We make pumps, filters and fittings for private pools, with our own tool shop and assembly lines. Our dealers keep asking for a corded pool cleaning robot, because owners are tired of brushing and vacuuming by hand. It should scrub and vacuum the floor, walls and waterline of pools up to 12 m long without supervision, including pools with shallow entry steps. It will be a middle-priced product: cost matters, but so does a long life with dealers who repair it using ordinary hand tools.

The owner lifts the robot out by one hand, empties the filter from above without turning the robot over, and rinses it. Leaves must not fall back into the pool when the robot stops.

The robot works in chlorinated or salt-chlorinated water with sand in it, and dries in full sun. Wet tile can be slippery.

It must run from our existing poolside supply, which also sends the commands over its two cores. Our floating cable is 18 m long and 7 mm thick, and ends in an angled two-pole M12 plug.

| Subject | Target or limit |
|---|---|
| Yearly volume | 40,000 |
| Length × width × height | within 500 × 470 × 330 mm |
| Dry mass without cable | at most 8.5 kg |
| Supply | 24 V DC, 180 W |
| Travel speed | at least 9 m/min |
| Grip on a vertical wall | holds at a friction coefficient of 0.4 |
| Water through a clean filter | at least 10 m³/h |
| Debris held | 2 kg of wet leaves |
| Sealing | IP68 at 5 m; leak test at 0.5 bar |
| Pull on the carrying grip, full of water | 150 N |
| Haul on the cable | 100 N |
| Safety | a 12 mm test finger cannot reach the turning pump parts |

**Design reasoning**

**What walls and steps demand**

On a wall, something must press the robot on, and friction must carry its weight in water. At a coefficient of 0.4, each newton of weight costs 2.5 N of press. On a shallow step the robot may stand clear of the water, and the drive then hauls the full 7.5 kg, or 74 N, plus the water still in it.

The pump already moves water, so its outflow can do the pressing. I plan on 16 m³/h through the impeller and 14 m³/h leaving through the top. Four nozzles of 9 × 56 mm give about 2,000 mm², and the jets contract to about 2.8 m/s. The thrust is 3.9 kg/s × 2.8 m/s = 10.9 N. About 0.7 litre of closed-cell foam, placed over the drive motor, brings the weight in water to an estimated 3.5 N. The friction needed is 3.5 / 10.9 = 0.32.

**One drive motor, steered by water**

Two drive motors would steer more precisely. The second adds 0.68 kg, or 6.7 N. Without another 0.7 litre of foam, the friction needed rises to 10.2 / 10.9 = 0.94. It also needs another shaft seal.

I use one motor, run both tracks at the same speed and turn the robot with a side jet. A gate over the impeller sends the flow up, left or right. At the same flow, a side throat of about 1,100 mm² gives 3.5 m/s and 13.7 N. It acts 71 mm ahead of the tracks' middle, so the turning moment is about 1 N m. Skidding 3.5 N of weight at a coefficient of 0.4 takes under 0.4 N m. The price is that nothing presses the robot on while it turns, so it steers on the floor.

**Pump ahead of the filter**

Stacking the pump over the filter would shorten the robot. But the basket's top is at 238 mm, and motor and shaft add 134 mm: 372 mm against a limit of 330. The pump therefore stands ahead of the basket.

Water enters a 30 × 160 mm slot in the floor and lifts a rubber flap, which falls shut when the pump stops. It then passes a coarse net and four pleated panels with about 0.33 m² of medium. The basket holds about 4 litres when filled to the lid, which is 2 kg at half a kilogram per litre. It lifts out upward, and its floor is a door. Two springs press it against the lid's duct plate.

**From pinion to both tracks**

The 42 mm planetary gearmotor gives 2.7 N m at 110 rpm. Its 13-tooth pinion drives 52 teeth inside the far large wheel, a ratio of 4. At 27.5 rpm the wheel moves 46 of the track's 112 teeth per turn. With a 992 mm loop, that is 11.2 m/min. The full dry weight at a 70 mm radius needs 5.2 N m, or 1.3 N m at the pinion before losses.

The far track turns the rear roller, which carries the drive to the near track. A second 13-tooth pinion on the same ring gear turns the front brush at 110 rpm, so the brush needs no motor.

At its 3.3 A limit the motor peaks at 3.2 N m, and the tooth force is 3.2 / 0.013 / cos 20° = 262 N. A bush in the drive cap's nose supports the shaft close to the pinion, and the nose pilots in the flank that carries the wheel. The weakest section is the 3 mm cross hole in the 8 mm shaft, 10 mm from the middle of the teeth: 2,620 N mm / 18 mm³ gives about 146 MPa in bending. With 50 MPa of torsion that makes 170 MPa, under the 205 MPa yield of 316 stainless in a short jam, but its fatigue life needs a test.

The pinion is glass-filled PBT and the wheel acetal, so unlike plastics mesh. The large wheels run on HDPE bushings with 0.15 mm of radial clearance, wetted by the pool. The tracks are thermoplastic rubber, moulded 6.5 mm short, so they have no tensioner; their creep must be tested.

**A dry housing with a hot motor**

Both motors and the board share one housing of glass-filled PP. In the 0.5 bar test the cover lifts with about 1,140 N, or 81 N on each of its 14 screws.

The pump motor turns 96 W into about 73 W, so 23 W must escape. Through 3 mm of PP over the 44 mm spigot that would take 23 × 0.003 / (0.3 × 0.00152) = 150 K. I hang the motor from a brass flange instead. With about 3,600 mm² in moving water at 1,000 W/m²K, the flange runs about 6 K above the water. The windings' heat must be measured. It also holds two lip seals in line.

The 72 mm impeller needs an estimated 0.24 N m at 2,800 rpm, and the motor is rated at 0.25 N m. That margin is thin: if the measured torque exceeds it, the blades must get flatter. Rings and spokes guard it on both sides.

**Processes at 40,000 a year**

Nearly every rigid piece is injection moulded, since this volume pays for tools and lets one piece carry bosses, ribs and clips. Walls are mostly 2 to 3 mm, with draft. The sunlit shells and the chassis are ASA. The chassis needs two side cores for its flanks and rear ribs.

The brush tubes are sawn from 40 × 2 mm PVC pipe with glued-in ends. The brass flange is forged, then turned and drilled, because seals need true bores. Flaps are pressed EPDM, and the floats are foamed in shut moulds.

**Bought parts, cable and wiring**

Motors, seals, connectors, springs, screws and a potted servo rated to 10 m are bought. The servo gives 0.33 N m continuously. The gate needs only about 0.006 N m of pivot friction, and the rest is reserve for grit.

The floating cable enters by a grommet behind the handle. A clamp with a 6.2 mm bore squeezes its 7 mm jacket on the housing cover, so a haul bypasses the plug. The pump at 4 A and the drive at its 3.3 A limit use 7.3 of the 7.5 A. The servo can take about 0.4 A more, so the gate moves only while the drive draws under 3 A.

**Assembly and service**

The motor unit is closed and leak-tested first, then lowered into the chassis and screwed from below. Shells, manifold, brushes, wheels and tracks follow, then the deck cover, basket and lid.

To clear the impeller, a dealer removes the basket and deck cover, unplugs the servo, undoes two screws and draws the manifold out through the basket's bay. The side covers' clips catch squarely. To change a track, their tips must be pushed aside from inside the tub, which is awkward at the front, so that clip needs a release from outside.

**Check against the brief**

The model does not yet have the extra foam or any stronger jet for the waterline, nor the larger basket, the front clips' release or the resistant brass.

- **Volume:** the processes suit 40,000 a year; the assembly time, with 96 screws a robot, has to be worked out.
- **Size:** met, 454 × 420 × 292 mm of 500 × 470 × 330 on its tracks, including the rear fins. On unbent fins it stands 296 mm high.
- **Mass:** met as drawn, 7.5 of 8.5 kg.
- **Supply:** met in normal running, at about 120 W. With the drive limited to 3.5 A, the motors alone could take 180 W, and the board and lamp would exceed the supply by about 1 W. I limit the drive to 3.3 A, which holds the motors to 24 × 7.3 = 175 W and costs about 6% of the drive's peak torque. That leaves about 4 W after the board and lamp, so the pump's draw, still an estimate, must be measured. How the board reads the commands on the two cores is still to be designed.
- **Speed:** met at 110 rpm, 11.2 against 9 m/min; the loss by the cable's voltage drop must be measured.
- **Steps, without supervision:** not shown. Full of water, at 150 N, a steep climb takes 150 × 0.07 / 4 = 2.6 N m before losses, against 2.7 rated. How it drains in time, and its steering program, have to be worked out.
- **Wall grip:** to be tested under water, missed at the waterline. The sum gives 0.32 against 0.4 while submerged, but the jet acts only 46 mm ahead of the rear axle, which leaves about 1.5 N of press on the front. At the waterline, only about 0.1 litre of the robot can leave the water before the jet's grip is used up. The wheels, tracks and nose ahead of the front brush's axle displace more than that, so as drawn the waterline is missed. Before release, more foam must go where it stays under water; how much has to be worked out, since with 3.5 N of extra lift the robot no longer sinks. If less is not enough, the jet must press harder too, and scrubbing there is then to be tested.
- **Filtered flow:** to be tested. I estimate 11 m³/h. The shells' seams have no gaskets, so about 3 of the 14 m³/h bypass the filter.
- **Debris:** missed as drawn. Two kilograms fit only with the basket full to the lid, where leaves may keep the inlet flap from opening. The flap, 36 mm long and 169 mm wide, sweeps 0.5 × 36² × 1.22 × 169 mm³ = 0.13 litre as it opens by 70°. Before release, the basket must grow by more than that; 46 mm of the robot's length are free, at some cost in mass. How the tub, springs and lid make room for it has to be worked out, and whether the flap can then push packed leaves up, and shut with one caught in it, must be tried.
- **IP68 and leak test:** to be tested.
- **Lift:** to be tested. The pull acts 29 mm ahead of the handle's two screws, and its feet bear up to 23 mm behind them. Each screw takes at least 150 × 52 / 23 / 2 = 170 N, about 1 MPa over 13 mm of thread.
- **Cable haul:** at least 50 N per clamp screw; the grip on the jacket is to be tested.
- **Finger safety:** met, the widest guard gap is 11.2 mm against the finger's 12.
- **Chlorine, salt, sand and sun:** to be tested, above all the acetal and the brass, which can lose zinc in salty water. The flange must change to a resistant brass, CW602N.
- **Cost:** not costed; parts and tools must be priced before release.
- **Life:** motor brushes, lip seals and bearings need an endurance run.

design.py (build123d, millimetres) builds the pieces and their assembly, and ends with product, the parts list, where each made piece names the folder of its shop programs. Its other words: bodies: what moves as one, the first standing still; joins: how the copies of a body hold; joints: a tree, each at 0 in the pose drawn; after: joints that move first; holds_by: the pair that keeps a setting, or hand, or load; stops: copies that meet at the end of a range; couples: gears, screws, belts and cables; rolls: how it runs on the floor; springs: their two ends; cables: drawn only; order: each copy with the way it comes from, and how far; show: about six seconds of the product at work; comes_out: pulls right out; along: threaded on before the wire is fixed; in_place: wound, tied or threaded where it sits; limbs: a latch, tab or flap that bends as part of its piece; yearly: how many are made in a year; spec: the ratings, loads, sizes and flows of such a product; drives: what moves each axis; tools: tool points with their payload. Part 1 of 4:

FILE: design.py
import math
from bisect import bisect
from functools import cache

from build123d import *

# Corded pool cleaning robot. x runs from the large axle to the rear, y across, z up from the tracks' tread; the drive is on +y.

# Running gear
LARGE_R, SMALL_R, WHEELBASE = 70, 40, 338  # radii over the tread lugs
LARGE_AXLE, SMALL_AXLE = (0, LARGE_R), (WHEELBASE, SMALL_R)
AXLE_SPAN = math.dist(LARGE_AXLE, SMALL_AXLE)
WEDGE = math.degrees(math.atan2(LARGE_R - SMALL_R, WHEELBASE))  # half the angle between the track's runs
TRACK_Y, TRACK_W, BELT = 164, 41, 3
LUGS, LUG_H, LUG_FOOT, LUG_TOP, LUG_PHASE = 48, 4, 9, 3, 0.4
COGS, COG_H, COG_Y, COG_W = 112, 5, 171, 28  # the track's inner teeth
LARGE_TEETH, SMALL_TEETH = 46, 25
FLANK = 152  # the chassis' side faces; the axle parts are measured outward from here
COVER_Y, COVER_INSET, COVER_BORDER = 210, 9, 8
COVER_POSTS, COVER_CLIPS = [(88, -28), (88, 28), (262, -18), (262, 18)], (88, 240)  # along and across the cover
MODULE, RING_TEETH, PINION_TEETH, SHIFT = 2, 52, 13, 0.3
MESH = MODULE * (RING_TEETH - PINION_TEETH) / 2
DRIVE_ANGLE, BRUSH_ANGLE = 22, 244  # where the two pinions stand in the ring gear
SKIRT_Z, CROSS_PIN_Z, GEAR_Z, GEAR_W, WEB_Z, FLANGE_Z, HUB_END = 3.5, 10, 13, 14, 28, 48, 38
TRACK_GRIP = 1.4  # the track is drawn as moulded; the wheels stretch it by so much in radius, 6.5 mm in length after the bearings' play, for about 16 N of tension
STUB_D, STUB_L, BUSHING_D, JOURNAL_D, SLEEVE_D, BRUSH_JOURNAL_D, HOLDER_D = 28, 25, 34, 24, 30, 20, 26
HOLDER_EARS, HOLDER_SEAT, SLEEVE_SEAT = 21, 8.3, 11
PLAY = 0.3  # running clearance of moulded pieces
GEAR_PLAY, END_FLOAT = 0.15, 1  # on the radius of the bearings that hold a mesh; at each end of a roller
NOSE_D, NOSE_L, BUSH = 16, 24.5, (10, 10, 15)  # the drive cap's nose, which pilots in the flank; its bush: outside, length, flange
BUSH_SEAT = BUSH[1] - 0.5

# Brushes
ROLLER_HALF, TUBE_D, TUBE_WALL, HEX, HEX_DEPTH = 146, 40, 2, 16, 16
REAR_BRUSH_R, FRONT_BRUSH_R, RING_R = 45.5, 39.5, 40  # the fins are drawn straight; the floor lays the rear ones over by 5.5 mm and the front ones by 4.5
FINS, FIN_ROOT, FIN_TIP = 14, 1.8, 1  # Shore 50 A: about 5 N lay them over, so the tracks stay down
STRETCH = 0.42  # the sleeves are stretched onto their tubes
CUFF_L, RING_L, REAR_SKIN_L, FRONT_SKIN_L = 34, 22, 88, 144
REAR_SKIN, CUFF, FRONT_SKIN = (REAR_BRUSH_R, REAR_SKIN_L, 4), (REAR_BRUSH_R, CUFF_L, 2), (FRONT_BRUSH_R, FRONT_SKIN_L, 6)  # with the tabs in a fin

# Skin: x, half width, height and fullness of the hull's sections
HULL = [(-60, 112, 268, 2.2), (-25, 140, 283, 2.3), (10, 161, 291, 2.5), (50, 173, 283, 3.4), (100, 178, 284, 4.8), (170, 180, 286, 5.4), (250, 179, 282, 6.4), (325, 176, 273, 7.4), (390, 172, 261, 7.4)]
HULL_BASE, HULL_LEAN = 80, 0.026
NOSE = [(70, -49), (100, -46), (130, -39), (160, -28), (190, -12), (220, 7), (250, 27), (280, 52), (310, 82)]  # z and x on the centre line
NOSE_SAG, NOSE_HALF = 24, 192
STERN = {180: [(348, 0), (347.5, 60), (346, 105), (342, 133), (331, 154), (312, 168), (283, 176), (225, 192)], 260: [(327, 0), (327, 60), (326.5, 105), (324, 132), (318, 152), (305, 166), (282, 174), (224, 190)]}
FACET = [(-32, 80), (-9, 148)]  # the nose's lower corners
SKIN, REBATE, PROUD, SEAM = 3, 1.3, 0.5, 0.4
WHEEL_ARCH = [(-37, 88), (-32, 105), (-21, 121), (-6, 133), (12, 142), (34, 144)]
SHELL_FOOT = [(34, 144), (139, 124), (370, 186)]
SHELL_TIP = [(32, 153), (27, 161), (30, 165)]
SHELL_TOP = [(30, 165), (124, 186), (137, 194), (146, 211), (370, 269)]
LID_FRONT = [(146, 211), (102, 259), (68, 300)]
DECK_SEAM = [(102, 259), (74, 254), (50, 254), (49, 300)]
DECK_TONGUE = [(45, 205), (78, 214), (88, 240), (88.6, 300)]  # y, z
DECK_HOOK = (29.9, 38.1, 80.4, 97.6)
SCALLOP = [(-7, 130), (-5, 145), (4, 153), (16, 157.5), (29, 160), (40, 150), (40, 130)]
HANDLE_FRONT, HANDLE_REAR, HANDLE_FOOT, HANDLE_DEPTH = [(17, 225), (-33, 298)], [(48, 253), (3, 302)], [(18, 220), (47, 233)], 19
FINGER_GAP, FINGER_R = 28, 170  # the arch between the handle and the nose
SHOULDER = [(45, 98), (73.5, 98), (88, 141), (90, 160), (45, 160)]  # the deck's sunk flanks, in plan
BADGE = (-24, 24, 166, 185)  # y, z: a sunk field on the nose
OUTLET, OUTLET_CORNER, OUTLET_BACK = [(57, 174), (125, 189), (143, 210), (118, 240), (66, 231)], 9, 139
OUTLET_BARBS = [((77, -168.4, 181.2), (0.118, 1, 0.03), (72, 82, 170, 190)), ((129.3, -166.65, 222), (-0.03, 1, -0.326), (122, 145, 218, 226))]  # catch face (point, normal) and span
THROAT = (78, 118, 195, 224)
VANES = [[(66, 176), (73, 222), (124, 231)], [(74, 178), (81, 214), (131, 223)], [(83, 180), (88, 205), (138, 214)], [(92, 182), (95, 196), (137, 205)]]
LENS = [(-44, 104), (44, 104), (54, 143), (28, 152), (-28, 152), (-54, 143)]  # y, z
JET = [(250, -56), (345, -72), (345, 72), (250, 56)]
JET_SILL, SLATS, NOZZLE = 265, (264, 278, 292, 306), (9, 56)  # a nozzle behind each slat; 14 m3/h leave at 2.8 m/s and press with 11 N
DUCT_LAP, LAP_RIB, LAP_GAP = 5, 1.6, 0.3  # ribs under lid and louvre overlap the duct's walls, which the jet's pressure draws away from them
LID_GRIP = (88, 110, (-52, -34, -16, 16, 34, 52))
LATCH_HALF, LATCH_X, LATCH_SEAT, LATCH_HEEL = 55, 50, 269, (118, 281.4)
TAB_HALF, TAB_ROOT, KEEPER, CATCH, LATCH_OPEN = 12, 236, (48.2, 262), 1.3, 4.5  # the latch's springy tab
HINGE, HINGE_Y, KNUCKLE_D, PIN_WAY, LID_OPEN = (327, 258.4), 92.5, 6.4, 3.4, 100
STAY, STAY_SLOT, CLEVIS = ((30, 265), (36.5, 266.2)), 2.6, 6.1  # reach and angle of the stay's stop face; half widths of its slot and clevis
PIN_FLOOR = HINGE_Y - CLEVIS + 1  # the hinge pin stops in the inner ear
WELL, WELL_Z, WELL_HOLE, CORD_D = (42, -72), 238, 17, 7  # the floating cable leaves here; the hole passes the plug at its swivel

# Chassis
WALL, FLOOR_Z, TUB_TOP = 2.8, 14, 195
TUB_HALF, TUB_FRONT, TUB_CORNER, TUB_REAR = (150.2, 152.4), (-12, -14.5), 268, (300, 329)  # at the floor and at the top
LEDGE_GAP = 0.15  # to the shells; close, since the pump draws on it
LEDGE, LEDGE_RISE, LEDGE_SEAT = [(-100, 127), (-18, 127), (12, 146), (36, 148), (139, 128), (420, 203.4)], 0.015, 5.5
RIB_PITCH, RIB_H, FIRST_RIB = 8, 2.6, 140
RIB_FLARE = [(22, 0), (11, 2), (4, 5), (-1, 10)]  # depth under the ledge, and how much further a rib stands out there
ARCH_R, DRAIN = 40, [(280, 52), (316, 96)]  # room for the two brushes
CHEEK_R, CHEEK_END = 55.5, 30  # the disc that shuts the large wheel
GUSSET = [(3.5, 131), (-7.5, 137.5), (-7.5, FLANK - 1.4)]  # boxes in the large axle
FORK = [(262, 17), (346, 20), (356, 29), (356, 51), (346, 60), (262, 74)]
INLET, INLET_TOP = (186, 216, -80, 80), 47
BYPASS, BYPASS_SCREWS, BYPASS_SEAT = (150, 205, 30, 62), [(132, 50), (223, 50)], 9
DRAIN_SLOTS, DRAIN_PLUGS = range(-75, 76, 30), (306, (-60, 0, 60))

SHELL_SCREWS = [(109, 157, 133.5), (232, 160, 159)]
NOSE_SCREW, TOWER_SCREW, HANDLE_SCREW, DECK_SCREW = (-25, 66, 132), (50, 134, 226), (24, 108, 243), (120, 126, 248)
DUCT_SCREWS, LATCH_SCREW = [(150, 92, 266), (232, 96, 263)], (101, 45.5, LATCH_SEAT)
INLET_SCREWS = [(x, y) for x in (176, 226) for y in (-122, 122)]
UNIT_FEET, UNIT_SEAT = [(x, y) for x in (44, 96) for y in (-78, 78)], 40
BIG, SMALL = (4.2, 3.3, 8.4), (2.9, 2.3, 6.2)  # thread-forming screws: thread, pilot hole, boss

# Motor unit, pump and manifold
HOUSING, HOUSING_R, HOUSING_FLOOR, HOUSING_TOP, HOUSING_FLANGE = (6, 110, -100, 112), 14, 54, 122, 11.5
SCREW_ROW, SCREW_PITCH, PORT_SCREW = -75, 42.5, (36, 119.5)  # close enough to keep the cover down on its O-ring; one stands over the drive port
HOUSING_SCREWS = [(x, SCREW_ROW + k * SCREW_PITCH) for x in (-1.5, 117.5) for k in range(5)] + [(35, -107.5), (81, -107.5), (80, PORT_SCREW[1]), PORT_SCREW]
DECK_Z = HOUSING_TOP + 3
CAP_Y, CAP_PCD, CAP_SCREWS, CAP_T, PORT_D = 134, 65, (10, 125, 255), 4, 46
GEARMOTOR_D, GEARMOTOR_L, GEARMOTOR_PCD, DRIVE_SHAFT_L = 42, 107, 35, 40
PUMP, PUMP_MOTOR_D, PUMP_MOTOR_L, PUMP_PCD, PUMP_SHAFT_L = (70, 0), 58, 86, 36, 48
SHAFT_D, SHAFT_FLAT, SEAL_D, SEAL_W, SEAL_SEAT = 8, 7, 19, 7, 2  # a seal rests on its motor's pilot, in the same bore
FLANGE_D, FLANGE_SPIGOT, FLANGE_BOSS, FLANGE_STEPS, FLANGE_KEY = 62, 44, 24, (3, 5.5, 17), (28, 45)  # the pump's brass flange: diameters, heights, and the place of its key
FLANGE_SCREW_HOLE, FLANGE_KEY_HOLE, SEAL_LEAD = 4.3, 3.2, (0.4, 1)
IMPELLER_R, IMPELLER_Z, BLADES, BLADE_ARC, BLADE_RISE = 36, 155, 3, 60, 7.5  # 16 m3/h at 2800 rpm and 0.24 N m
BLADE_ROOT, BLADE_TIP, BLADE_EDGE = 4, 1.8, 0.8  # a blade's thickness half way along, and at both edges
SHROUD_Z, SHROUD_LEGS, SHROUD_SEAT, GUARD_RINGS = 150, 100, 137, (30, 52)
POST_REACH, POST_TURN = (-52, 50), -28  # the manifold's two screws, where a driver passes behind the handle
CHAMBER_R, MANIFOLD_SPLIT, DUCT_WALL = 46.5, 208, 2.5
MANIFOLD_FLOOR, MANIFOLD_ROOF = THROAT[2] - DUCT_WALL, THROAT[3] + DUCT_WALL
MANIFOLD_SCREWS = [(x, side * y) for x, y in ((55, 100), (119, 100), (36, 48), (108, 44)) for side in (-1, 1)]
RISER_FRONT, RISER_REAR, RISER_HALF = 21, 124.5, 33
PORT_ANGLE, WINDOW_ANGLE, PIVOT_D, PIVOT_Z = 38, 42, 6, (202, 209)  # half angles of the riser and of the gate's window; the gate's lower bearing
SERVO_EARS_Z, SERVO_HOLES = MANIFOLD_ROOF + 10, [(x, y) for x in (-34.85, 14.65) for y in (-5, 5)]  # standard servo, 49.5 x 10 holes
INLETS, LAMP, COVER_RIBS = [(26, -53), (26, -81)], (20, 0), (-67, -36, 36, 62, 88)  # sockets for the supply and the servo
SADDLE, SADDLE_SPAN, SADDLE_Z, CORD_GRIP = (68, -96), 20, 137, 6.2  # the cable's clamp
SUPPLY_PLUG, SERVO_PLUG = (30, 28), 48  # reach and height of the angled plug's tail; height of the straight plug
# The floats stand over the drive motor: the robot weighs about 3.5 N in water, and sinks tracks down.
FLOAT, FLOAT_PEGS = (10, 124, 46, 124), [(36, 78), (86, 78)]
DECK_FLOAT, DECK_FLOAT_TOP, DECK_FLOAT_PEGS = (27, 108, 39, 112), (52.5, 259), [(72, 58), (92, 94)]
BOARD, BOARD_AT, BOARD_HOLES = (76, 62), (62, -62, 66), (68, 54)
VH, XH = (3.96, 9.8, 10.9, 1.14, 1.7), (2.5, 5.75, 7, 0.64, 1)  # JST sockets: pitch, depth, height, pin, hole
VH_PEG = (-1.5, 3.4)  # from the first pin
PORTS = {"J1": (VH, 3, (-30, 9)), "J2": (VH, 2, (-7, 24)), "J3": (VH, 2, (8, 24)), "J4": (XH, 3, (-29, -16)), "J5": (XH, 2, (-29, -4))}  # supply, drive, pump, servo, lamp; the supply's plug has an empty third pole and fits no motor's socket
DESICCANT, DESICCANT_AT = (36, 44, 10), (84, 70)

# Filter basket
BASKET_X, BASKET_HALF, BASKET_FLOOR, BASKET_TOP = 201, (70, 106), 38, 238
BASKET_WALL = (2, 3.1)  # at the ends and half way up
PANEL_HALF, PANEL_BARS, PANEL_H, PANEL_Z, PANEL_DEPTH = (92, 56), (3, 2), 148, (BASKET_FLOOR + BASKET_TOP) / 2, 12
DOOR_T, DOOR_PIN, DOOR_COLLAR, DOOR_OPEN = 2.5, (-69.5, 44), 62, 170
DOOR_CATCH, DOOR_LIP, DOOR_LATCH_OPEN = 58, 2.9, 5
DOOR_SLOT = (INLET[0] - BASKET_X - 2.4, INLET[1] - BASKET_X + 2.4, INLET[2] - 2.4, INLET[3] + 2.4)  # slides over the inlet's collar
SPRING_Y, SPRING_SEAT, BASKET_GIVE = 102, BASKET_FLOOR - DOOR_T + 1, 0.8  # the springs press the basket to the lid; suction draws it no further than onto their posts
BASKET_LIP = 4  # the lid's lip reaches so far into the rim, and keeps it shut
FLAP_PLUGS = [(DOOR_SLOT[0] - 5.6, y) for y in (-60, 0, 60)]
BAIL_PINS, BAIL_POST, BAIL_LIFT, BAIL_SEAT, BAIL_ROOM = (218, 229), 7.5, 60, BASKET_HALF[1] + 4.6, 4.3


def polar(radius, angle, about=(0, 0)):
    return about[0] + radius * math.cos(math.radians(angle)), about[1] + radius * math.sin(math.radians(angle))


DRIVE_AXLE, BRUSH_AXLE = polar(MESH, DRIVE_ANGLE, LARGE_AXLE), polar(MESH, BRUSH_ANGLE, LARGE_AXLE)
HOLDER_SCREWS = [polar(HOLDER_EARS, BRUSH_ANGLE + turn, BRUSH_AXLE) for turn in (-90, 90)]
POSTS = [polar(reach, POST_TURN, PUMP) for reach in POST_REACH]
SIDES = (-1, 1)
NEAR = Plane.XZ  # sketches in x and z; heights count toward -y
AHEAD = Plane.YZ  # sketches in y and z; heights count toward +x


# Sketches and features that the pieces share


def counter_clockwise(points):
    return points if sum(a[0] * b[1] - a[1] * b[0] for a, b in zip(points, [*points[1:], points[0]])) > 0 else points[::-1]


def outline(points, radius=0):
    """A closed polygon as a face, with its corners rounded."""
    face = Face(Wire.make_polygon([(*p, 0) for p in counter_clockwise(points)]))
    return face.fillet_2d(radius, face.vertices()) if radius else face


def oblong(x0, x1, y0, y1, radius=0):
    return outline([(x0, y0), (x1, y0), (x1, y1), (x0, y1)], radius)


def circle(d, at=(0, 0)):
    return Face(Wire.make_circle(d / 2, Plane((*at[:2], 0))))


def hexagon(flats):
    return outline([polar(flats / math.sqrt(3), 60 * k) for k in range(6)])


def flatted(d, flat):
    """A shaft's section with one flat, toward +x."""
    return (circle(d) - oblong(flat - d / 2, d, -d, d)).face()


def grown(box, by):
    return box[0] - by, box[1] + by, box[2] - by, box[3] + by


def beside(line, by, closed=False):
    """The polyline that runs at a distance to the left of another."""
    ways = [(Vector(*b) - Vector(*a)).normalized() for a, b in zip(line, [*line[1:], line[0]] if closed else line[1:])]
    pairs = zip([ways[-1], *ways], ways) if closed else zip([ways[0], *ways], [*ways, ways[-1]])
    steps = [Vector(-a.Y - b.Y, a.X + b.X) * (by / (1 + a.dot(b))) for a, b in pairs]
    return [(p[0] + s.X, p[1] + s.Y) for p, s in zip(line, steps)]


def inset(points, by):
    """A counter-clockwise polygon, smaller all round."""
    return beside(points, by, closed=True)


def band(line, left, right):
    return outline(beside(line, left) + beside(line, -right)[::-1])


def height(line, x):
    (x0, z0), (x1, z1) = next(pair for pair in zip(line, line[1:]) if min(pair)[0] <= x <= max(pair)[0])
    return z0 + (z1 - z0) * (x - x0) / (x1 - x0)


def prism(sketch, z0, z1, draft=1.0, on=Plane.XY):
    """The sketch drawn from height z0 to z1, narrowing on its way by the draft."""
    way = Vector(0, 0, abs(z1 - z0))
    edges = sketch.outer_wire().order_edges()
    if draft and all(edge.geom_type == GeomType.LINE for edge in edges):
        corners = counter_clockwise([tuple(edge @ 0)[:2] for edge in edges])
        solid = between(outline(corners), 0, outline(inset(corners, way.Z * math.tan(math.radians(draft)))), way.Z)
    else:
        solid = Solid.extrude_taper(sketch, way, draft) if draft else Solid.extrude(sketch, way)
    return (solid.mirror(Plane.XY) if z1 < z0 else solid).moved(on.location * Location((0, 0, z0)))


def across(sketch, y0=-250, y1=250):
    """A sketch in x and z, drawn straight across the robot."""
    return prism(sketch, -y1, -y0, 0, NEAR)


def between(first, z0, second, z1, on=Plane.XY):
    return Solid.make_loft([(on.offset(z) * sketch).outer_wire() for sketch, z in ((first, z0), (second, z1))], ruled=True)


def slab(x0, x1, y0, y1, z0, z1):
    return prism(oblong(x0, x1, y0, y1), z0, z1, 0)


def paired(*solids):
    """The solids and their twins on the other side."""
    return [*solids, *(solid.mirror(Plane.XZ) for solid in solids)]


def around(solid, count, start=0):
    return [solid.rotate(Axis.Z, start + 360 * k / count) for k in range(count)]


def listed(things):
    return things if isinstance(things, list) else [things]


def pad(sketches, z0, z1, draft=1.0, on=Plane.XY):
    add([prism(sketch, z0, z1, draft, on) for sketch in listed(sketches)])


def pocket(sketches, z0, z1, draft=1.0, on=Plane.XY):
    cut([prism(sketch, z0, z1, draft, on) for sketch in listed(sketches)])


def drill(places, d, z0, z1, on=Plane.XY):
    """Holes that plain core pins form."""
    pocket([circle(d, at) for at in listed(places)], z0, z1, 0, on)


def cut(solids):
    add(solids, mode=Mode.SUBTRACT)


def pilot(places, d, z0, z1, on=Plane.XY):
    """Deep holes on tapered pins; d holds half way down."""
    pocket([circle(d + abs(z1 - z0) * 0.012, at) for at in listed(places)], z0, z1, 0.7, on)


def gate_flat(x, way=-1):
    """Blunts the foremost or rearmost edge, where the mould's gate enters."""
    cut(slab(*sorted((x, x + 5 * way)), -150, 150, 0, 300))


def turned(profile):
    """A profile of radius and height, revolved about z."""
    return Solid.revolve(Plane.XZ * outline(profile), 360, Axis.Z)


def post(d, at, z0, z1, draft=1.0, on=Plane.XY):
    """A round post of diameter d at z1 that thickens toward its root at z0."""
    return prism(circle(d + 2 * abs(z1 - z0) * math.tan(math.radians(draft)), at), z0, z1, draft, on)


def lead_in(section, z, way, by=0.8):
    """A bore's chamfer at its mouth z; section gives the outline, so much over size, and way points into the bore."""
    cut(between(section(2 * by), z, section(-0.4), z + way * (by + 0.2)))


def outside(solid):
    return Solid.make_box(2000, 2000, 2000, Plane((-1000, -1000, -1000))).cut(solid)


def trim(solid):
    """Keeps what lies within the solid."""
    cut(outside(solid))


def common(first, *others):
    for other in others:
        first = less(first, outside(other))
    return first


def less(first, *others):
    return Compound(Compound(listed(first.cut(*others))).solids())


def both(x, y, *rest):
    return [(x, side * y, *rest) for side in SIDES]


def involute(teeth, thickness, root, tip):
    """A 20 degree gear outline with a tooth on +x; thickness is taken at the pitch circle."""
    pitch, pressure = MODULE * teeth / 2, math.radians(20)
    base = pitch * math.cos(pressure)

    def half(radius):
        roll = math.acos(min(base / radius, 1))
        return math.degrees(thickness / (2 * pitch) + math.tan(pressure) - pressure - math.tan(roll) + roll)

    low, edges = max(root, base), []
    radii = (low, (low + tip) / 2, tip)
    for k in range(teeth):
        at = 360 * k / teeth
        up, down = ([polar(r, at + way * half(r)) for r in radii] for way in SIDES)
        feet = [polar(root, at + turn) for turn in (-half(low), half(low), 360 / teeth - half(low))]
        edges += [Edge.make_three_point_arc(*up), Edge.make_line(up[2], down[2]), Edge.make_three_point_arc(*down[::-1]), Edge.make_line(feet[1], feet[2])]
        if root < base:
            edges += [Edge.make_line(feet[0], up[0]), Edge.make_line(down[0], feet[1])]
    face = Face(Wire(edges))
    return face if face.normal_at().Z > 0 else -face


def capsule(inside):
    """The outline round both axles, so far inside the lug tips; the large axle at the origin, the small one on +x."""
    large, small, rear = LARGE_R - inside, SMALL_R - inside, (AXLE_SPAN, 0)
    a, b, c, d = polar(large, 90 - WEDGE), polar(large, WEDGE - 90), polar(small, WEDGE - 90, rear), polar(small, 90 - WEDGE, rear)
    return Face(Wire([Edge.make_three_point_arc(a, (-large, 0), b), Edge.make_line(b, c), Edge.make_three_point_arc(c, (AXLE_SPAN + small, 0), d), Edge.make_line(d, a)]))


# The outer form: a crowned hull, trimmed by the nose and the stern. "depth" gives the surface so far under the skin.


def hull_row(x):
    """Half width, height and fullness at x, on smooth curves through the rows."""
    k = min(max(bisect([row[0] for row in HULL], x) - 1, 0), len(HULL) - 2)
    before, a, b, after = HULL[max(k - 1, 0)], HULL[k], HULL[k + 1], HULL[min(k + 2, len(HULL) - 1)]
    step = b[0] - a[0]
    t = (x - a[0]) / step
    return [(1 + 2 * t) * (1 - t) ** 2 * a[i] + t * t * (3 - 2 * t) * b[i] + step * t * (1 - t) * ((1 - t) * (b[i] - before[i]) / (b[0] - before[0]) - t * (after[i] - a[i]) / (after[0] - a[0])) for i in (1, 2, 3)]


def hull_section(x, depth):
    (half, top, n), ahead = hull_row(x), hull_row(x + 1)
    half, rise = half - depth * math.hypot(1, ahead[0] - half), top - HULL_BASE - depth * math.hypot(1, ahead[1] - top)
    points = []
    for angle in (0, 9, 17, 25, 32, 38, 44, 50, 57, 65, 73, 81):
        c, s = polar(1, angle)
        reach = (c**n + s**n) ** (-1 / n)
        points.append(((half - HULL_LEAN * rise * s * reach) * c * reach, HULL_BASE + rise * s * reach))
    points = [(x, y, z) for y, z in (*points, (0, HULL_BASE + rise), *[(-y, z) for y, z in points[::-1]])]
    return Wire([Edge.make_spline(points, parameters=list(range(len(points)))), Edge.make_line(points[-1], points[0])])


@cache
def hull(depth):
    first, last = HULL[0][0], HULL[-1][0]
    return Solid.make_loft([hull_section(first + (last - first) * k / 14, depth) for k in range(15)])


@cache
def ends(depth):
    sections, (low, high) = [], STERN
    for k, (z, x) in enumerate(NOSE):
        below, above = NOSE[max(k - 1, 0)], NOSE[min(k + 1, len(NOSE) - 1)]
        x += depth * math.hypot(1, (above[1] - below[1]) / (above[0] - below[0]))
        half = [(a[0] + (b[0] - a[0]) * (z - low) / (high - low), a[1] + (b[1] - a[1]) * (z - low) / (high - low)) for a, b in zip(STERN[low], STERN[high])]
        stern = [(*p, z) for p in beside([(u, -v) for u, v in half[:0:-1]] + half, depth)]
        left, right = (x + NOSE_SAG, -NOSE_HALF, z), (x + NOSE_SAG, NOSE_HALF, z)
        nose = Edge.make_spline([right, (x, 0, z), left], parameters=[0, 1, 2])
        sections.append(Wire([nose, Edge.make_line(left, stern[0]), Edge.make_spline(stern, parameters=list(range(len(stern)))), Edge.make_line(stern[-1], right)]))
    return Solid.make_loft(sections)


@cache
def skin(depth):
    (x0, y0), (x1, y1) = FACET
    edge = beside([(2 * x0 - x1, 2 * y0 - y1), (2 * x1 - x0, 2 * y1 - y0)], -depth)
    corner = [*edge, (-90, edge[1][1]), (-90, edge[0][1])]
    lean = lambda by: outline([(x + by, y) for x, y in corner])
    return less(common(hull(depth), ends(depth)), *paired(between(lean(-1.5), 70, lean(2), 210))).solid()


def shell(zone):
    """The skin's wall within a zone."""
    return less(common(skin(0), zone), skin(SKIN))


def recess(zone):
    """What a rebate takes from the hull within a zone."""
    return less(zone, hull(REBATE))


# Shells, lid and handle


@cache
def rear_shell_zone():
    return across(outline(SHELL_FOOT + SHELL_TOP[::-1] + SHELL_TIP[1::-1]))


@cache
def front_shell_zone():
    arch = [Edge.make_spline(WHEEL_ARCH[:-1] + [(WHEEL_ARCH[-1][0] - SEAM, WHEEL_ARCH[-1][1])])]
    joint = beside(SHELL_TIP + SHELL_TOP[1:4], SEAM)
    corners = [tuple(arch[0] @ 1)[:2], *joint[:-1], (LID_FRONT[0][0] - 2 * SEAM, LID_FRONT[0][1]), (DECK_SEAM[0][0] - SEAM, DECK_SEAM[0][1]), *DECK_SEAM[1:], (-70, 300), (-70, WHEEL_ARCH[0][1]), WHEEL_ARCH[0]]
    return less(across(Face(Wire(arch + [Edge.make_line(a, b) for a, b in zip(corners, corners[1:])]))), tongue(0)).solid()


def tongue(gap):
    """The deck cover's front part, which lies between the handle's feet."""
    points = [(-y, z) for y, z in DECK_TONGUE[::-1]] + DECK_TONGUE
    return prism(outline(beside(points, gap)), -80, 60, 0, AHEAD)


@cache
def lid_zone():
    return across(outline([(SHELL_TOP[-1][0], SHELL_TOP[-1][1] + SEAM), LID_FRONT[0], *[(x, z + SEAM) for x, z in LID_FRONT[1:]], (SHELL_TOP[-1][0], 300)]))


@cache
def deck_zone():
    rear = [(x - SEAM, z) for x, z in LID_FRONT[1:]]
    seam = [(x + SEAM, z + SEAM) for x, z in DECK_SEAM[1:]]
    top = across(outline([(rear[0][0] - SEAM, rear[0][1] + SEAM), *seam[:-1], (seam[-1][0], 300), rear[1]]))
    return top.fuse(common(tongue(SEAM), slab(-70, DECK_SEAM[2][0] + 2, -100, 100, 190, 299)).solid())


def outlet_outline(by):
    return outline(inset(OUTLET, by), max(OUTLET_CORNER - by, 2))


def hinge_slot(half, low, high, draft=0.6):
    """A slice at the hinge, so wide at the first height and narrowing toward the second."""
    return prism(oblong(HINGE[0] - 50, HINGE[0] + 20, HINGE_Y - half, HINGE_Y + half), low, high, draft)


def stay_room(low):
    return common(hinge_slot(STAY_SLOT + 0.75, 200, 272), slab(HINGE[0] - 45, HINGE[0] + 15, 0, 150, low, 300)).solid()


def stop_bar():
    """What the stay's tip meets when the lid is open."""
    return band([polar(reach, angle - LID_OPEN, HINGE) for reach, angle in STAY], 0, 2.8)


def clevis_top():
    """From the hinge over the stop bar."""
    bar = [tuple(corner)[:2] for corner in stop_bar().vertices().sort_by(Axis.X)]
    return [HINGE, bar[3], bar[1], bar[0]]


def clevis():
    """Two ribs in the stern that carry the hinge pin and the stop bar."""
    x, z = HINGE
    ribs = common(across(outline([*clevis_top(), (x + 9, z - 45), (x + 9, z)]), 80, 105), ends(SKIN / 2))
    knuckle = across((circle(KNUCKLE_D, HINGE) + outline([(x - 2, z), (x + 1.5, z - 13), (x + KNUCKLE_D / 2 + 0.15, z - 13), (x + KNUCKLE_D / 2 - 0.02, z)])).face(), 80, 105)
    return less(common(ribs.fuse(knuckle), hinge_slot(CLEVIS, 272, 200)), less(stay_room(201), across(stop_bar()))).solid()


def stay():
    """The lid's hinge lug, drawn out into a leg that swings between the ribs."""
    (x, z), tip = HINGE, [polar(*at, HINGE) for at in STAY]
    leg = outline([(x - 21, 273), (x - 15, z - 8), *tip, (x + 2.7, tip[1][1]), (x + KNUCKLE_D / 2 - 0.05, z), (x - 1.5, z + 4), (x - 4, 271)]) + circle(KNUCKLE_D, HINGE)
    return common(across(leg.face(), 80, 105), hinge_slot(STAY_SLOT - 0.3, 274, 200)).solid()


def clevis_room():
    return common(hinge_slot(CLEVIS + 0.5, HINGE[1] - 8, HINGE[1] + 3.8, 1), slab(HINGE[0] - 8, HINGE[0] + 8, 0, 150, 200, 300)).solid()


def pin_hole():
    return across(circle(3, HINGE), PIN_FLOOR, 250)


def make_rear_shell():
    x, y, seat = TOWER_SCREW
    with BuildPart() as part:
        add(shell(rear_shell_zone()))
        deck = across(outline(SHELL_TOP + [(u, z - 2.9) for u, z in SHELL_TOP[::-1]]))  # round the opening for basket and manifold
        opening = [(20, y - 10), (x + 11, y - 10), (x + 14, 149), (178, 149), (184, 130), (316, 130), (316, HINGE_Y + 4.5), (380, HINGE_Y + 4.5)]
        add(less(common(deck, skin(SKIN / 2), rear_shell_zone()), prism(outline(opening + [(u, -v) for u, v in opening[::-1]]), 150, 280, 0)))
        add(paired(less(post(12, (x, y), 160, seat, 1), across(outline([(u, z - 1) for u, z in SHELL_TOP[:2]] + [(124, 140), (30, 140)]))).solid()))  # towers for the front shell
        cut(paired(post(8.6, (x, y), 160, seat - 3, 0.7)))
        drill(both(x, y), BIG[0] + 0.3, seat - 5, seat + 1)
        for x, y, seat in SHELL_SCREWS:  # columns down to the chassis
            top = height(SHELL_TOP, x) + 3
            add(paired(common(post(BIG[2], (x, y), top, seat), across(outline([(u, z - 1) for u, z in SHELL_TOP] + [(370, 100), (30, 100)]))).solid()))
            cut(paired(post(4.4, (x, y), top, seat + 18, 0.6)))
            pilot(both(x, y), BIG[1], seat, seat + 15)
        cut([*paired(stay_room(HINGE[1] - STAY[0][0])), across(circle(PIN_WAY, HINGE))])
        add(paired(clevis()))
        cut(paired(pin_hole()))
        gate_flat(347.4, 1)
    return part.part


def make_front_shell():
    with BuildPart() as part:
        add(shell(front_shell_zone()))
        cut(paired(*recess(across(outline(SCALLOP), -200, -120)).solids()))
        foot = beside(HANDLE_FOOT, -SEAM)
        cut(paired(*recess(across(outline([(5, 213), foot[1], (48.4, 236), (48.4, 290), (5, 290)]), -200, -100)).solids()))
        cut(paired(*recess(prism(outlet_outline(-PLAY), 140, 190, 0, NEAR)).solids()))
        cut(paired(prism(outlet_outline(2.8), 135, 190, 0, NEAR)))
        cut(less(prism(outline(inset(LENS, -PLAY), 4), -60, -15, 0, AHEAD), ends(REBATE)))
        pocket(outline(inset(LENS, 4), 3), -60, -15, 0, AHEAD)
        cut(less(prism(oblong(*BADGE, 4), -40, -5, 0, AHEAD), ends(PROUD + PLAY)))
        x, y, seat = HANDLE_SCREW  # seats for the handle
        add(paired(less(post(13.5, (x, y), seat - 25, seat, 1), skin(SKIN / 2)).solid()))
        add(paired(prism(circle(13, (x, y)), seat - 1, seat - 3, 0)))
        cut(paired(post(8.6, (x, y), seat - 30, seat - 3, 1)))
        drill(both(x, y), BIG[0] + 0.3, seat - 5, seat + 1)
        for x, y, seat in (NOSE_SCREW, TOWER_SCREW):  # bosses
            add(paired(common(post(BIG[2], (x, y), seat + 45, seat), skin(REBATE + 0.7)).solid()))
            cut(paired(common(prism(circle(BIG[1] + 0.2, (x, y)), seat, seat + 45, 0.7), skin(SKIN)).solid()))
        x, y, seat = DECK_SCREW  # lugs for the deck cover
        slope = [(97, 270), (115, seat + 2), (110.6, seat - 3), (97, 260)]
        add(paired(common(across(outline(slope), y - 8, 170), hull(SKIN / 2), front_shell_zone()).solid(), across(oblong(110.6, x + 6, seat - 3, seat), y - 8, y + 14)))
        add(paired(post(BIG[2], (x, y), seat - 1, seat - 15)))
        drill(both(x, y), BIG[1], seat - 16, seat)
        add(paired(less(prism(oblong(9, 22, 100, 106, 2), 200, 227), ends(SKIN / 2)).solid()))  # gussets under the handle
        gate_flat(-47.6)
    return part.part


def latch_notch():
    return prism(oblong(LATCH_X, 110, -LATCH_HALF - 0.7, LATCH_HALF + 0.7), 290, KEEPER[1] - 1, 0.6)


def keeper_notch():
    return post_rib(KEEPER[0], 60, -TAB_HALF - 1, TAB_HALF + 1, KEEPER[1] + 3, KEEPER[1] - 1)


def deck_hooks():
    return paired(post_rib(*DECK_HOOK, 300, 225))


def make_deck_cover():
    with BuildPart() as part:
        add(shell(deck_zone()))
        x, y, seat = DECK_SCREW
        edge = [(u - SEAM, z) for u, z in LID_FRONT[:0:-1]]
        bulkhead = across(outline([(edge[0][0] + 3, 299), (edge[1][0] + 2, 259.6), (edge[1][0] - 4.1, 259.6), (edge[0][0] - 2.8, 299)]), LATCH_HALF + 8, 170)
        add(paired(common(bulkhead, hull(SKIN / 2), deck_zone()).solid()))
        add(paired(across(outline([(98, 261), (100.5, 259.6), (102, 259.6), (112.6, seat), (x + 6, seat), (x + 6, seat + 2.5), (113.8, seat + 2.5), (103, 262.2), (97, 262.2)]), y - 8, y + 8)))
        drill(both(x, y), BIG[0] + 0.3, seat - 1, seat + 4)
        add(common(post_rib(30, LATCH_X + 2, -TAB_HALF - 6.4, TAB_HALF + 6.4, 290, KEEPER[1]), skin(SKIN / 2)))  # finger scoop; its floor is the latch's keeper
        cut([post_rib(20, 60, -TAB_HALF - 4, TAB_HALF + 4, 290, KEEPER[1] + 2.5), keeper_notch(), latch_notch()])
        for hook in deck_hooks():  # they reach under the front shell
            add(less(common(hook, ends(SKIN / 2)), ends(SKIN + 3), less(outside(ends(SKIN + 0.2)), tongue(SEAM))))
        add(common(post(27, WELL, 290, WELL_Z - SKIN, 1), skin(SKIN / 2)))
        cut(post(22, WELL, 290, WELL_Z, 1))
        drill(WELL, WELL_HOLE, WELL_Z - 4, WELL_Z + 1)
        cut(paired(*recess(prism(outline(SHOULDER), 250, 300, 0)).solids()))
        grooves = [slab(height([(z, u) for u, z in LID_FRONT], z) - 8, 110, y - 1, y + 1, 250, 300) for y, z in ((98, 281), (104, 280), (110, 278), (116, 276), (121, 274), (126, 272), (131, 270), (136, 267), (141, 264))]
        cut(paired(*less(Compound(grooves), hull(REBATE)).solids()))
        gate_flat(-1.4)
    return part.part


def post_rib(x0, x1, y0, y1, z0, z1, draft=0.6):
    """A rib of that plan at z1 that thickens toward its root at z0."""
    return prism(oblong(*grown((x0, x1, y0, y1), abs(z1 - z0) * math.tan(math.radians(draft)))), z0, z1, draft)


def jet_opening():
    return prism(outline(JET, 8), 295, JET_SILL, 3)


def duct_body(out):
    """The duct's outside, so much over size."""
    return prism(outline(inset(DUCT, -2.9 - out), 8 + out), BASKET_TOP, 292, 0.7)


def duct_room(by):
    """The duct's inside, so much under size."""
    return post_room(outline(inset(DUCT, by - 0.6), 6 - by), 292, BASKET_TOP + DUCT_WALL)


def duct_laps():
    """A rib inside the duct's front and side walls, and one outside each side wall."""
    front, rear, low = DUCT[0][0], DUCT[3][0], JET_SILL - 10
    inner = less(duct_room(LAP_GAP), prism(outline(inset(DUCT, LAP_RIB + LAP_GAP - 0.9), 6 - LAP_RIB), low, 292, 0.7))
    outer = less(prism(outline(inset(DUCT, -2.5 - LAP_GAP - LAP_RIB), 8 + LAP_RIB), 292, low, 0.7), duct_body(LAP_GAP))
    ribs = [*common(inner, post_rib(front - 6, rear - 8, -100, 100, 292, low + 1)).solids(), *common(outer, post_rib(front + 6, rear - 2, -100, 100, 292, low + 1)).solids()]
    return less(common(Compound(ribs), hull(SKIN / 2)), hull(SKIN + DUCT_LAP))


def make_lid():
    with BuildPart() as part:
        add(shell(lid_zone()))
        cut(jet_opening())
        add(duct_laps())
        x0, x1, rows = LID_GRIP
        add(less(common(Compound([prism(oblong(x0, x1, y - 2, y + 2, 1.5), 275, 300, 0) for y in rows]), hull(-PROUD)), hull(REBATE)))
        for (x, y, seat), (_, hole, boss) in [*((at, BIG) for at in DUCT_SCREWS), (LATCH_SCREW, SMALL)]:
            add(paired(common(post(boss, (x, y), 300, seat), hull(SKIN / 2)).solid()))
            cut(paired(common(prism(circle(hole + 0.15, (x, y)), seat, 300, 0.7), hull(SKIN - 0.5)).solid()))
        cut(paired(clevis_room()))
        add(paired(stay()))
        cut(across(circle(PIN_WAY, HINGE)))
        gate_flat(83.6)
    return part.part


LOUVRE_RIM = [JET[0], (JET[1][0] + 20, JET[1][1] - 3), (JET[2][0] + 20, JET[2][1] + 3), JET[3]]


def make_jet_louvre():
    low, rim = JET_SILL - 4, LOUVRE_RIM
    with BuildPart() as part:
        pad(outline(inset(rim, -6), 12), 290, low, 20)
        pocket(outline(inset(rim, -3.4), 10), 290, low - 1, 20)
        slats = [post_rib(x - 0.8, x + 0.8, -75, 75, low, height([(250, 277), (325, 268)], x), 1) for x in SLATS]
        for rib in (slab(240, 330, -80, 80, low, low + 2), *slats, post_rib(320, 330, -80, 80, low, JET_SILL)):
            add(common(rib, prism(outline(inset(rim, -4.7), 11), 290, low, 20)))
        pocket([oblong(x + 2.5, x + 2.5 + NOZZLE[0], -NOZZLE[1] / 2, NOZZLE[1] / 2, 2) for x in SLATS], low, low + 2, 0)
        x = DUCT[3][0] + 2.7 + LAP_GAP
        add(post_rib(x, x + LAP_RIB - 0.1, -62, 62, low + 1, low + 1 - DUCT_LAP))  # behind the duct's rear wall
        trim(skin(SKIN))
        gate_flat(248.4)
    return part.part


DUCT = [(86, -34), (125, -34), (225, -76), (318, -80), (318, 80), (225, 76), (125, 34), (86, 34)]  # the way under the lid


def riser(out):
    """The plan of the top jet's port, so far outside its bore: a sector over the gate, then a square end."""
    half = [polar(RISER_FRONT, PORT_ANGLE, PUMP), (PUMP[0] + RISER_HALF / math.tan(math.radians(PORT_ANGLE)), RISER_HALF), (RISER_REAR, RISER_HALF)]
    return outline(inset([(x, -y) for x, y in half] + half[::-1], -out), 4 + out)


def make_lid_duct():
    floor = BASKET_TOP + DUCT_WALL
    with BuildPart() as part:
        add(duct_body(0))
        cut(duct_room(0))
        trim(hull(SKIN + 0.2))
        pocket(outline(inset(LOUVRE_RIM, -6 - LAP_GAP), 12), 290, JET_SILL - 4 - LAP_GAP, 20)  # the rear wall fits round the louvre
        pad(oblong(BASKET_X - BASKET_HALF[0] - 3, BASKET_X + BASKET_HALF[0] + 3, -BASKET_HALF[1] - 4, BASKET_HALF[1] + 4, 6), BASKET_TOP, floor, 0)
        pocket(riser(0), floor, BASKET_TOP, 0)
        a, b = (half - BASKET_WALL[0] - PLAY for half in BASKET_HALF)
        rim = (BASKET_X - a, BASKET_X + a, -b, b)
        lip = prism(oblong(*rim, 3), BASKET_TOP, BASKET_TOP - BASKET_LIP, 7)
        add(less(lip, prism(oblong(*grown(rim, -1.8), 1.5), BASKET_TOP - BASKET_LIP - 1, BASKET_TOP + 1), slab(BASKET_X - 8.8, BASKET_X + 8.8, -b - 1, b + 1, 0, 300)))  # parted for the basket's handle
        drill((BASKET_X + BASKET_HALF[0], 0), 4.4, BASKET_TOP, BASKET_TOP + 0.5)  # clears the gate mark on the basket's rim
        for x, y, seat in DUCT_SCREWS:
            add(paired(post(13, (x, y), floor - 1, seat, 1)))
            cut(paired(post(8.6, (x, y), BASKET_TOP, seat - 2.5, 1)))
            drill(both(x, y), BIG[0] + 0.3, seat - 4, seat)
    return part.part


def post_room(sketch, z0, z1):
    return prism(sketch, z0, z1, 0.7)


def latch_rear(z):
    return height([(v, u - 2 * SEAM) for u, v in LID_FRONT[1:]], z)


def latch_zone():
    return across(outline([(LATCH_X + 0.7, 268), (latch_rear(268), 268), (latch_rear(300), 300), (LATCH_X + 1.1, 300)]), -LATCH_HALF, LATCH_HALF)


def latch_well():
    """The room into which the tab bends."""
    return post_rib(30, LATCH_X + 5.9, -TAB_HALF - 1.1, TAB_HALF + 1.1, 290, TAB_ROOT)


def tab_face():
    """The tab's front, from its foot up to the barb."""
    x, z = KEEPER
    return [(x + 1.8, TAB_ROOT - 2.3), (x + 0.9, z - 9), (x - CATCH, z - 1), (x - CATCH, z - 0.2)]


def arm_back():
    """The top edge of the latch's arms, from the plate to the heel that bears under the lid."""
    heel, top = LATCH_HEEL
    return [*[(latch_rear(z) - 0.1, z) for z in (280.3, 279)], (heel - 6, 279), (heel - 5, top), (heel, top)]


def make_latch():
    (x, y, seat), (keeper, hook), (heel, top), low = LATCH_SCREW, KEEPER, LATCH_HEEL, TAB_ROOT - 2.3
    with BuildPart() as part:
        add(shell(latch_zone()))
        cut(less(Compound([slab(62, 74, v - 2, v + 2, 275, 300) for v in (-36, -18, 0, 18, 36)]), hull(REBATE)))
        for rib in (post_rib(LATCH_X + 1.9, LATCH_X + 8, -TAB_HALF - 3.1, TAB_HALF + 3.1, 290, low), post_rib(LATCH_X + 6.6, LATCH_X + 9, 4.5 - y, y - 4.5, 290, seat - 1)):
            add(common(rib, skin(SKIN - 0.5)))
        arm = [(LATCH_X + 7, 280.3), *arm_back(), (heel - 0.5, top - 7), (x + 7, seat - 2.5), (LATCH_X + 7.3, seat - 2.5)]
        add(paired(common(across(outline(arm), y - 8, y), post_rib(40, 130, y - 6.4, y - 4.2, 283, seat - 2.5)).solid()))
        add(paired(slab(x - 6, x + 5, y - 5, y + 5, seat - 2.5, seat), prism(oblong(x - 6, x + 5, y - 5.5, y - 3.7), seat, 279, 0.6)))
        drill(both(x, y), SMALL[0] + 0.3, seat - 3, seat)
        cut(latch_well())
        tab = [*tab_face(), (keeper + 0.4, hook - 0.2), (keeper + 0.6, hook + 13), (keeper + 2.4, hook + 14.5), (keeper + 2.7, hook), (keeper + 4.1, TAB_ROOT), (LATCH_X + 4, TAB_ROOT), (LATCH_X + 4, low)]
        add(common(across(outline(tab), -20, 20), prism(oblong(40, 60, -TAB_HALF, TAB_HALF), low, 280, 0.6)))
    return part.part


def handle_band(front, rear):
    """The handle seen from the side, its two long edges moved in."""
    a, b = beside(HANDLE_FRONT, -front), beside(HANDLE_REAR, rear)
    return across(outline([a[1], a[0], (HANDLE_FOOT[0][0] + front, HANDLE_FOOT[0][1] + front / 2), (HANDLE_FOOT[1][0] - rear, HANDLE_FOOT[1][1]), *b]))


@cache
def handle_room():
    """What the front shell takes up at the handle's feet."""
    return common(hull(REBATE), ends(-PLAY)).solid()


def finger_way(wall):
    """A round arch that runs up the nose, under the handle."""
    (z0, x0), (z1, x1) = NOSE[5:7]
    slope = Vector(x1 - x0, 0, z1 - z0).normalized()
    inward = Vector(slope.Z, 0, -slope.X)
    return Solid.make_cylinder(FINGER_R + wall, 200, Plane(Vector(x1, 0, z1) + inward * (FINGER_R - FINGER_GAP) - slope * 100, inward, slope))


def handle_hollow():
    return common(hull(2.2), handle_band(-5, DUCT_WALL))


def make_handle():
    x, y, seat = HANDLE_SCREW
    with BuildPart() as part:
        add(less(common(hull(-PROUD), handle_band(0, 0)), hull(HANDLE_DEPTH)))
        cut(handle_hollow())
        cut(handle_room())
        cut(finger_way(0))
        add(paired(common(post(BIG[2], (x, y), 280, seat), hull(1)).solid()))
        pilot(both(x, y), BIG[1], seat, seat + 15)
        drill((-8, 0), 3, 280, 300)  # lets the air out
        gate_flat(-23.2)
    return part.part


def make_handle_liner():
    x, y, _ = HANDLE_SCREW
    with BuildPart() as part:
        add(less(common(hull(2.2), handle_band(0.3, DUCT_WALL + 0.2)), hull(HANDLE_DEPTH)))
        cut(less(handle_band(0.3 + DUCT_WALL, -5), hull(HANDLE_DEPTH - DUCT_WALL), finger_way(DUCT_WALL)))
        cut(finger_way(0))
        cut(ends(-PLAY))
        cut(paired(post(15, (x, y), 215, 275, 1), post_rib(8, 23, 99.4, 106.6, 195, 227.5, 1)))
        gate_flat(-21.5)
    return part.part


@cache
def make_near_outlet():
    with BuildPart() as part:
        pad(outlet_outline(3), 180, OUTLET_BACK, 1.5, NEAR)
        add(less(prism(outlet_outline(0), 140, 180, 0, NEAR), hull(REBATE)))
        trim(hull(-PROUD))
        for at, normal, span in OUTLET_BARBS:
            add(common(prism(outlet_outline(1.8), 3 - at[1], -16 - at[1], 7, NEAR), across(oblong(*span), -180, -140), prism(circle(60), 0, 30, 0, Plane(at, z_dir=normal))))
        pocket(outlet_outline(5), 180, OUTLET_BACK + 2, 1.5, NEAR)
        pocket(oblong(*THROAT, 8), OUTLET_BACK + 3, OUTLET_BACK - 1, 0, NEAR)
        vanes = [prism(bent(line, 2.2), OUTLET_BACK + 0.5, 180, 0.6, NEAR) for line in VANES]
        add(common(Compound(vanes), hull(REBATE + 0.7), prism(outlet_outline(4), 180, OUTLET_BACK, 1.5, NEAR)))
    return part.part


def bent(line, thickness, radius=5):
    """A vane's section: two legs and a round bend."""
    face = band(line, thickness / 2, thickness / 2)
    for by in (thickness / 2, -thickness / 2):
        face = face.fillet_2d(radius + by, [face.vertices().sort_by_distance((*beside(line, by)[1], 0))[0]])
    return face


def make_far_outlet():
    with BuildPart() as part:
        add(make_near_outlet())
        mirror(about=Plane.XZ, mode=Mode.REPLACE)
    return part.part


def make_nose_lens():
    with BuildPart() as part:
        pad(outline(LENS, 3.7), -60, -15, 0, AHEAD)
        trim(ends(-PROUD))
        cut(ends(REBATE))
    return part.part


# Chassis


def tub_size(z):
    return [a + (b - a) * (z - FLOOR_Z) / (TUB_TOP - FLOOR_Z) for a, b in (TUB_HALF, TUB_FRONT, TUB_REAR)]

def tub_plan(z, out=0.0):
    """The tub's outline at height z, so far outside its wall."""
    half, front, rear = tub_size(z)
    face = outline(inset([(front, 39 - half), (front + 23, -half), (rear, -half), (rear, half), (front + 23, half), (front, half - 39)], -out))
    return face.fillet_2d(rear - TUB_CORNER + out, face.vertices().group_by(Axis.X)[-1])


def brush_rooms(by):
    """The two hollows under the tub in which the brushes turn."""
    radius, (x, z) = ARCH_R + by, BRUSH_AXLE
    foot, side, top = (x + radius + 0.6, 0), polar(radius, 1, BRUSH_AXLE), (x, z + radius)
    front = [foot, (-70, 0), (-70, top[1]), top]
    arch = Face(Wire([Edge.make_line(foot, side), Edge.make_three_point_arc(side, polar(radius, 45, BRUSH_AXLE), top), *[Edge.make_line(a, b) for a, b in zip(front, front[1:])]]))
    rear = beside([(DRAIN[0][0] - 1, 0), DRAIN[0], (2 * DRAIN[1][0] - DRAIN[0][0], 2 * DRAIN[1][1] - DRAIN[0][1])], by)
    return [across(arch), across(outline(rear + [(rear[-1][0], 0)]))]


def under_ledge(up):
    """All that lies under the ledge; it rises outward, as draft for the side cores."""
    face = NEAR * outline([(x, z + up) for x, z in LEDGE] + [(LEDGE[-1][0], -40), (LEDGE[0][0], -40)])
    first, second = paired(Solid.extrude(face, (0, -260, 260 * LEDGE_RISE)))
    return first.fuse(second)


def on_cover_axis(along, up):
    return polar(up, 90 - WEDGE, polar(along, -WEDGE, LARGE_AXLE))


def tub_ribs():
    """Upright ribs round the tub's rear; they flare out under the ledge."""

    def rib(foot, spot):
        """spot gives the place on the wall at a height, so far to one side and so far out."""
        x, y = spot(height(LEDGE, spot(160, 0, 0)[0]), 0, 0)
        top, rings = height(LEDGE, x), []
        for depth, flare in ((top - foot, 0), *(step for step in RIB_FLARE if step[0] < top - foot - 2)):
            z, flare = top - depth, flare * min(max((x - 236) / 70, 0), 1)
            wide = 1.3 + (z - foot) / 90
            corners = [spot(z, side * (wide - out / 30), out) for side, out in ((-1, -1.2), (1, -1.2), (1, RIB_H + flare), (-1, RIB_H + flare))]
            rings.append(Wire.make_polygon([(u, v, z if depth > 0 else height(LEDGE, u) + abs(v) * LEDGE_RISE - depth) for u, v in corners]))
        return Solid.make_loft(rings, ruled=True)

    def on_side(x, turn):
        def spot(z, aside, out):
            half, _, rear = tub_size(z)
            radius = rear - TUB_CORNER
            u = x + polar(radius, turn)[1] + aside
            return u, half - radius + math.sqrt((radius + out) ** 2 - max(u - TUB_CORNER, 0) ** 2)

        return spot

    def on_rear(y):
        def spot(z, aside, out):
            half, _, rear = tub_size(z)
            radius = rear - TUB_CORNER
            return TUB_CORNER + math.sqrt((radius + out) ** 2 - max(abs(y + aside) - half + radius, 0) ** 2), y + aside

        return spot

    foot = lambda x: max(height([(100, 116), (350, 71)], x), height(DRAIN, min(max(x + 4, DRAIN[0][0]), DRAIN[1][0])) + 3)
    sides = [rib(foot(x), on_side(x, 0)) for x in range(FIRST_RIB, TUB_CORNER, RIB_PITCH)] + [rib(foot(TUB_CORNER + polar(45, turn)[1]), on_side(TUB_CORNER, turn)) for turn in range(0, 51, 10)]
    return paired(*sides, *[rib(DRAIN[1][1] + 3, on_rear(y)) for y in range(RIB_PITCH // 2, 128, RIB_PITCH)])


def tub_body(out):
    return between(tub_plan(FLOOR_Z - out, out), FLOOR_Z - out, tub_plan(TUB_TOP + 5, out), TUB_TOP + 5)
